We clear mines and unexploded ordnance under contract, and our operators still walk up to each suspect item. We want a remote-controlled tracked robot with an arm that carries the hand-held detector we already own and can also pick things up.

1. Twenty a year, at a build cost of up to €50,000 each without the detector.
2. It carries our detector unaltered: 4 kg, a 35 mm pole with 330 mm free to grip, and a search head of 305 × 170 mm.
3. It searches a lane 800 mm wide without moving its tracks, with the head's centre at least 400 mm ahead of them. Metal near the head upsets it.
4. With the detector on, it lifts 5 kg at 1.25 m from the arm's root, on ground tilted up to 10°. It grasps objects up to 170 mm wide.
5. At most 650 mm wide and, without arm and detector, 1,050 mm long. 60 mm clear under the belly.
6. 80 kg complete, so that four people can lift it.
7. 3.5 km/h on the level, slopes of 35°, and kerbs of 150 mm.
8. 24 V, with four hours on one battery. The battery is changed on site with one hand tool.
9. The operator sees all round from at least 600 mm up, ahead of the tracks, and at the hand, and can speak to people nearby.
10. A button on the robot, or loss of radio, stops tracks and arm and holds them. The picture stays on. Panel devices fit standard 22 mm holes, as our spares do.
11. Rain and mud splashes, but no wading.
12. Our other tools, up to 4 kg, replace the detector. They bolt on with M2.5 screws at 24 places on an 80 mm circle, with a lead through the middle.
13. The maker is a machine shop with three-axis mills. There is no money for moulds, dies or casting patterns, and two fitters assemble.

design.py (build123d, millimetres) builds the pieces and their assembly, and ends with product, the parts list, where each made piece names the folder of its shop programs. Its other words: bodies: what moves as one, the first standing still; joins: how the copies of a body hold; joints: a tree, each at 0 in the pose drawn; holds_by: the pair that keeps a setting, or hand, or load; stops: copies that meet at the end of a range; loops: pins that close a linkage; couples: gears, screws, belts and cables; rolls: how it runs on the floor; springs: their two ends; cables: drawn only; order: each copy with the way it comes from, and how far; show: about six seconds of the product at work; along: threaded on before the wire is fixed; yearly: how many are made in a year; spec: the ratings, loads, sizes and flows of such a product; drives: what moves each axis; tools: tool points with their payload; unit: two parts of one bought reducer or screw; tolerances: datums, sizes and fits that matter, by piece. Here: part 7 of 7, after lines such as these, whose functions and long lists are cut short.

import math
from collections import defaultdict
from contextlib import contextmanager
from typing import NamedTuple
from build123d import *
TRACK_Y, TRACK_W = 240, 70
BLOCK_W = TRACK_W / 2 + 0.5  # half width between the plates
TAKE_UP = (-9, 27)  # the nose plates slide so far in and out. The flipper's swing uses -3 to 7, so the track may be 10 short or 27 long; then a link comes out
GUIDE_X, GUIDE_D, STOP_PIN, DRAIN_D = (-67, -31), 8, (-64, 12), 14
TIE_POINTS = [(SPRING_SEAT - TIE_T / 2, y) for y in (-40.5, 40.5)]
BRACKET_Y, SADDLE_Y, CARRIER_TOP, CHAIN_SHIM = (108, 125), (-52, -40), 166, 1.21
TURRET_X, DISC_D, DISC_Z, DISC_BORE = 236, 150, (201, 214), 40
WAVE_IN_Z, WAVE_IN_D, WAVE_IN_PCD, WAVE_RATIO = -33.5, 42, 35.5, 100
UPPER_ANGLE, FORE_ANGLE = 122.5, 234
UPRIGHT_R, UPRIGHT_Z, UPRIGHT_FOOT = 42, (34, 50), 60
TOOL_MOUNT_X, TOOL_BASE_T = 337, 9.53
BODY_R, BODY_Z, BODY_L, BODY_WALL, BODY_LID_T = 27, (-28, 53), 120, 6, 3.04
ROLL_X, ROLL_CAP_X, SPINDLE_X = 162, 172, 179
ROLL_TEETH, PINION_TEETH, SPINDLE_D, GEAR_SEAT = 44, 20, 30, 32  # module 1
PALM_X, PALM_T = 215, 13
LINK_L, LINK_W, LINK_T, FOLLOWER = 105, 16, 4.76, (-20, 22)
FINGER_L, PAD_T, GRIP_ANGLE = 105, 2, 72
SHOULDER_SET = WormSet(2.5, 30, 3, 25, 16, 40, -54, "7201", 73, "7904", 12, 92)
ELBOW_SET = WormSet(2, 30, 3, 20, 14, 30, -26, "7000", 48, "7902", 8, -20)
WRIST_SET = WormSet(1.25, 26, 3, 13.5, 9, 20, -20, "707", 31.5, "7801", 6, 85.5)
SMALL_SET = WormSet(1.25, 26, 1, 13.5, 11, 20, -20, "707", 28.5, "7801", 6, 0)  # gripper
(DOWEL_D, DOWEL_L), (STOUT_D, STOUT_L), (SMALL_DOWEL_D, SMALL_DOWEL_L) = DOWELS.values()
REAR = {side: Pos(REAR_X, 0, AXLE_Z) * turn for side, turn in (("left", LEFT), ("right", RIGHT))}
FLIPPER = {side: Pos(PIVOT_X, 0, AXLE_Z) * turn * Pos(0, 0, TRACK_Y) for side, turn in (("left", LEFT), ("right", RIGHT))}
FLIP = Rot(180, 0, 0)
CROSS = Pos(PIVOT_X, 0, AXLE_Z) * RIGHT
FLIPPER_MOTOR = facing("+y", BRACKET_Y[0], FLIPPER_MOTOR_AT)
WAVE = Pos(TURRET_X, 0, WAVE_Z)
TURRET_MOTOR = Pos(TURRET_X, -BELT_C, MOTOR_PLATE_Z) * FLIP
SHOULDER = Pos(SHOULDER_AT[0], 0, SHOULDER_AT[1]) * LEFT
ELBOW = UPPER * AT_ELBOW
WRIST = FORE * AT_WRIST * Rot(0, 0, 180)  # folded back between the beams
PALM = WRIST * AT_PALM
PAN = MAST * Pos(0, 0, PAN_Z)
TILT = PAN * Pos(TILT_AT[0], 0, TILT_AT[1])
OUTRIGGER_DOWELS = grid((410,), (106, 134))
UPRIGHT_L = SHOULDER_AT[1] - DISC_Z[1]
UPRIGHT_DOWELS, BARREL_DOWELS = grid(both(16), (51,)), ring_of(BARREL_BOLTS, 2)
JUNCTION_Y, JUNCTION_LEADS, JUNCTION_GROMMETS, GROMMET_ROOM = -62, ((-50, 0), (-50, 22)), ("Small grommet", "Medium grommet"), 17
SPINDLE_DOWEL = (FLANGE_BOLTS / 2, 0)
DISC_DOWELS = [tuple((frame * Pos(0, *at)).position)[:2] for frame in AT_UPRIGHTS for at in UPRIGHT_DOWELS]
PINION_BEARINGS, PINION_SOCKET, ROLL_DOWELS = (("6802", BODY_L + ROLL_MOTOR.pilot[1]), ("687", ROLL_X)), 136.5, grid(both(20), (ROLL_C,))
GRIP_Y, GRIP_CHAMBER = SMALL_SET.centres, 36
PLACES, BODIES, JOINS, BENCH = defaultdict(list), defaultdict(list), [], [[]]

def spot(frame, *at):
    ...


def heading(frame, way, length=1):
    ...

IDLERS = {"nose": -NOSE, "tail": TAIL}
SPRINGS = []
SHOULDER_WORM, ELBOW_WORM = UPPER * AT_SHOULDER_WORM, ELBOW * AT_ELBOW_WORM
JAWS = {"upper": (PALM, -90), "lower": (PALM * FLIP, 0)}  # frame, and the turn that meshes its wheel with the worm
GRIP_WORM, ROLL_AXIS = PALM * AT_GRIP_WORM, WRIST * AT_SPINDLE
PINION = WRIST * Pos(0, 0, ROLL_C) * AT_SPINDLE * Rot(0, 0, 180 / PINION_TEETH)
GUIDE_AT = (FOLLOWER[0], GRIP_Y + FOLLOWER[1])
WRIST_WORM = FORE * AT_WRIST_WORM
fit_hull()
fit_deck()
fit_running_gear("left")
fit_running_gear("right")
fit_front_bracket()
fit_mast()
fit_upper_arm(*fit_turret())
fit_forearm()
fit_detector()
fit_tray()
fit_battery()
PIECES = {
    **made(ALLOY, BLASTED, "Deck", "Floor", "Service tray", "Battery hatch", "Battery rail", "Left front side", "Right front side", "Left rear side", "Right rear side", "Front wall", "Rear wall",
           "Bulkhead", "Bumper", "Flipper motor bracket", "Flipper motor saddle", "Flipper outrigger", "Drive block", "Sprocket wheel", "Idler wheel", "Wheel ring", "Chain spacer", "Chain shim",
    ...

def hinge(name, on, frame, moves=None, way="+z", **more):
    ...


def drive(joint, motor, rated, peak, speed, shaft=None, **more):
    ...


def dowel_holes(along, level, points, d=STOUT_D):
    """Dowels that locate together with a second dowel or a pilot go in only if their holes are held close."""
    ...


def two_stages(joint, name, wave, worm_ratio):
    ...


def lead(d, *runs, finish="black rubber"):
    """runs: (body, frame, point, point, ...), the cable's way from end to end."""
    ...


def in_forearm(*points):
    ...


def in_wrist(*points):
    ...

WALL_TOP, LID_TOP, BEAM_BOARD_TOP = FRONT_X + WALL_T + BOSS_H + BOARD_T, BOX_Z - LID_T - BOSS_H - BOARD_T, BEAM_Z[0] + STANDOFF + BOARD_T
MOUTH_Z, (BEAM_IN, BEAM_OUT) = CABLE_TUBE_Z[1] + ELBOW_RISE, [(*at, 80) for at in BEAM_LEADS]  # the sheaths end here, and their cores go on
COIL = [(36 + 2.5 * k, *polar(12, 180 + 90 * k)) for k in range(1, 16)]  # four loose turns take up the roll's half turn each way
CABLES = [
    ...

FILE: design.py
    *[lead(11, in_wrist((36, *at), (60, *at))) for at in JUNCTION_LEADS],  # plugs at the junction box
    lead(4, in_wrist((32, *JUNCTION_LEADS[0]), (46, *JUNCTION_LEADS[0]), (64, *JUNCTION_LEADS[0]), (96, -62, 2), (114, -65, 2), (133, -66, 2))),  # wrist camera
    lead(9, in_wrist((96, -62, 2), (114, -65, 2))),  # its inline plug
    lead(3, in_forearm((405, -12, BEAM_BOARD_TOP), (402, -8, 90), (388, 2, 94), (378, 13, 90))),  # wrist motor
    lead(2, in_forearm((366, 6, BEAM_BOARD_TOP), (367, 6, 83), (372, 8, 89), (378, 13, 90))),  # its encoder
    lead(3, in_forearm((353, 6, BEAM_BOARD_TOP), (360, 6, 90), (396, 7, 94), (418, 2, 98), (446, 0, 106), (482, 0, 107))),  # wrist encoder
    lead(3, in_wrist((28, -50, 20), (23, -42, 9), (22.5, -27, 6), (27, -18, 8), (38, -17, 15), (44, -12, 25))),  # roll motor
    lead(3, in_wrist((28, -52, 4), (23, -42, 2), (22.5, -27, 2), (28, -17, 2), (36, -12, -2), *COIL), ("hand", WRIST, (80, -9, 4))),  # grip motor
    lead(4, in_forearm(BEAM_IN, (281, 22, 88), (300, 13, 87), (322, 4, 85), (334, 0.5, 91), (TOOL_MOUNT_X, 0, 101), (TOOL_MOUNT_X, 0, 110), (TOOL_MOUNT_X, 0, 130), (329, 0, 156), (306, 0, 166), (280, 0, 163), (262, 0, 155), (232, 0, 155), (184, 0, 156), (140, 0, 152),
                       (60, 0, 152), (20, 0, 162), (0, 0, 162), (-90, 0, 162), (-104, 0, 162), (-134, 0, 150), (-158, 0, 144), (-172, 0, 159))),  # detector's audio and data, behind its pole
]

SIDES = {"left": 1, "right": 2}
SHOULDER_BACK = -35  # the flippers turn only with the arm drawn back so far, which puts the centre of mass behind the tail idlers
product = {
    "name": "Tracked mine detection robot",
    "yearly": 20,
    "pieces": PIECES,
    "bodies": BODIES,
    "joins": JOINS,
    "joints": [  # the ranges are the controller's limits, and estimates; it also keeps the links and the detector clear of each other
        hinge("flippers", "hull", CROSS, range=[-90, 90], after={"shoulder": SHOULDER_BACK}),  # the take-up moves 3 mm in at 50 degrees and 7 mm out at 90
        *[{**hinge(side + " take-up", "flippers", FLIPPER[side] * Pos(GUIDE_X[0], 0), way="-x", range=list(TAKE_UP)), "type": "slide", "holds_by": "load"} for side in SIDES],
        hinge("flipper motor", "hull", FLIPPER_MOTOR),
        *[hinge(side + " track", "hull", REAR[side] * Pos(0, 0, TRACK_Y), side + " sprocket", "+z" if side == "left" else "-z") for side in SIDES],
        *[hinge(f"{side} {end} idler", side + " take-up" if x < 0 else "flippers", FLIPPER[side] * Pos(x, 0), way="+z" if side == "left" else "-z") for side in SIDES for end, x in IDLERS.items()],
        hinge("turret", "hull", WAVE, range=[-150, 150]),
        hinge("turret pulley", "hull", WAVE),
        hinge("turret motor", "hull", TURRET_MOTOR, way="-z"),
        hinge("shoulder", "turret", SHOULDER, "upper arm", range=[-85, 190 - UPPER_ANGLE]),
        hinge("shoulder wheel", "upper arm", SHOULDER),
        hinge("shoulder worm", "upper arm", SHOULDER_WORM),
        hinge("elbow", "upper arm", ELBOW, "forearm", range=[-231, 22]),
        hinge("elbow wheel", "upper arm", ELBOW),
        hinge("elbow worm", "upper arm", ELBOW_WORM),
        hinge("wrist pitch", "forearm", WRIST, "wrist", range=[0, 280]),
        hinge("wrist wheel", "forearm", WRIST),
        hinge("wrist worm", "forearm", WRIST_WORM),
        hinge("wrist roll", "wrist", ROLL_AXIS * Pos(0, 0, ROLL_X), "hand", range=[-180, 180], after={"wrist pitch": 150}),
        hinge("roll pinion", "wrist", PINION * Pos(0, 0, BODY_L)),
        hinge("grip", "hand", PALM * Pos(0, GRIP_Y), "upper crank", range=[0, GRIP_ANGLE], after={"wrist pitch": 150}),
        hinge("grip worm", "hand", GRIP_WORM),
        hinge("lower crank", "hand", PALM * FLIP * Pos(0, GRIP_Y)),
        *[hinge(jaw + " guide", "hand", frame * Pos(*GUIDE_AT)) for jaw, (frame, _) in JAWS.items()],
        *[hinge(jaw + " finger", jaw + " crank", frame * Pos(LINK_L, GRIP_Y)) for jaw, (frame, _) in JAWS.items()],
        hinge("pan", "hull", PAN, range=[-180, 180]),
        hinge("tilt", "pan", TILT, way="+y", range=[-30, 90]),
    ],
    "stops": [{"joint": side + " take-up", "at": at, "between": pair} for side, n in SIDES.items()
              for at, pair in zip(TAKE_UP, ([f"Fork tie-{n}", f"Flipper block-{n}"], [f"Flipper nose plate-{2 * n}", f"Dowel-{4 * n}"]))],
    "springs": SPRINGS,
    "loops": [{"between": [jaw + " finger", jaw + " guide"], "at": spot(frame, GUIDE_AT[0] + LINK_L, GUIDE_AT[1], 0), "axis": heading(frame, "+z")} for jaw, (frame, _) in JAWS.items()],
    "couples": [
        {"follows": "flipper motor", "drive": "flippers", "between": ["Driving sprocket-1", "Chain sprocket-1"], "belt": "Chain-1"},
        *[{"follows": f"{side} {end} idler", "drive": side + " track", "between": [f"Wheel ring-{3 * n - 2 + k}", f"Wheel ring-{3 * n}"], "belt": f"Track-{n}"} for side, n in SIDES.items() for k, end in enumerate(IDLERS)],
        {"follows": "turret pulley", "drive": "turret", "ratio": -WAVE_RATIO, "between": ["Reducer input-1", "Reducer output-1"], "unit": True},
        {"follows": "turret motor", "drive": "turret pulley", "between": ["Motor pulley-1", "Turret pulley-1"], "belt": "Turret belt-1"},
        *two_stages("shoulder", "Shoulder", -WAVE_RATIO - 1, -SHOULDER_SET.ratio),  # the flexspline rides with the worm, and the circular spline stands
        *two_stages("elbow", "Elbow", -WAVE_RATIO, ELBOW_SET.ratio),
        *two_stages("wrist pitch", "Wrist", -WAVE_RATIO, -WRIST_SET.ratio),
        {"follows": "roll pinion", "drive": "wrist roll", "ratio": -ROLL_TEETH / PINION_TEETH, "between": ["Roll pinion-1", "Roll gear-1"]},
        {"follows": "grip worm", "drive": "grip", "ratio": SMALL_SET.teeth, "between": ["Small worm-1", "Small worm wheel-1"]},
        {"follows": "lower crank", "drive": "grip worm", "ratio": 1 / SMALL_SET.teeth, "between": ["Small worm wheel-2", "Small worm-1"]},
    ],
    "rolls": {"along": [-1, 0, 0], "wheels": [[side + " track", f"Track-{n}"] for side, n in SIDES.items()]},
    "drives": [
        *[drive(side + " track", f"Track gearmotor-{n}", 28, 56, 708, f"Track gearmotor output-{n}", brake=True) for side, n in SIDES.items()],
        drive("flippers", "Flipper gearmotor-1", 115, 170, 20, brake=True),
        drive("turret", "Turret motor-1", 60, 120, 30, brake=True),
        drive("shoulder", "Shoulder gearmotor-1", 210, 270, 15, brake=True),  # worm 70 % and strain wave set 65 %: the three motors give 320, 135 and 43 N m
        drive("elbow", "Elbow gearmotor-1", 90, 120, 20, brake=True),
        drive("wrist pitch", "Wrist gearmotor-1", 27, 37, 30, brake=True),
        drive("wrist roll", "Roll gearmotor-1", 10, 15, 60, brake=True),
        drive("grip", "Grip gearmotor-1", 23, 30, 17, brake=True),
        drive("pan", "Pan base-1", 2, 3, 60, "Pan yoke-1"),
        drive("tilt", "Pan yoke-1", 2, 3, 60, "Tilt camera-1"),
    ],
    "tools": [{"on": "Palm-1", "at": spot(PALM, LINK_L + FINGER_L - 35, 0, 0), "payload_kg": 5}],
    "tolerances": {piece: {"general": "ISO 2768-mK", "features": holes} for piece, holes in {
        "Turret disc": dowel_holes("z", DISC_Z[1] - 4, DISC_DOWELS),
        "Pedestal upright": dowel_holes("z", UPRIGHT_Z[0] + 4, BARREL_DOWELS) + dowel_holes("x", 4 - UPRIGHT_L, UPRIGHT_DOWELS),
        "Pedestal barrel": dowel_holes("z", UPRIGHT_Z[0] - 4, BARREL_DOWELS),
        "Roll spindle": dowel_holes("z", SPINDLE_X - 2, [SPINDLE_DOWEL], SMALL_DOWEL_D),
        "Roll housing": dowel_holes("x", ROLL_X - 2, ROLL_DOWELS, SMALL_DOWEL_D),
        "Roll cap": dowel_holes("x", ROLL_X + 2, ROLL_DOWELS, SMALL_DOWEL_D),
        "Fork tie": dowel_holes("z", BLOCK_W - 4, TIE_POINTS, DOWEL_D) + dowel_holes("z", 4 - BLOCK_W, TIE_POINTS, DOWEL_D),
        "Flipper block": [hold for s in (-1, 1) for hold in dowel_holes("z", s * (BLOCK_W - 4), [(STOP_PIN[0], s * STOP_PIN[1])], DOWEL_D)],
        "Flipper nose plate": dowel_holes("z", BLOCK_W + 4, TIE_POINTS, DOWEL_D),
        "Palm": dowel_holes("x", SPINDLE_X - PALM_X + 2, [SPINDLE_DOWEL], SMALL_DOWEL_D),
        "Flipper motor bracket": dowel_holes("y", BRACKET_Y[1] - 4, OUTRIGGER_DOWELS),
        "Flipper outrigger": dowel_holes("y", BRACKET_Y[1] + 4, OUTRIGGER_DOWELS)}.items()} | {"together": [["Pedestal upright", "Pedestal barrel"]]},
    "cables": CABLES,
    "order": BENCH[0],
    "show": [
        {"move": {"roll": 250, "shoulder": 16, "elbow": -16, "pan": 25, "tilt": -20}, "seconds": 1.5},
        {"move": {"turret": 28, "pan": -20}, "seconds": 1},
        {"move": {"turret": -28, "pan": 20}, "seconds": 1.5},
        {"move": {"turret": 0, "shoulder": SHOULDER_BACK, "elbow": -30, "wrist pitch": 190, "pan": 0}, "seconds": 1.5},
        {"move": {"wrist roll": 90, "grip": 60, "flippers": 4}, "seconds": 1},
        {"move": {"grip": 10, "flippers": -4}, "seconds": 0.7},
    ],
    "spec": {"grams": 80000, "volts": 24, "run_hours": 4, "use": "vehicle, outdoor"},
}
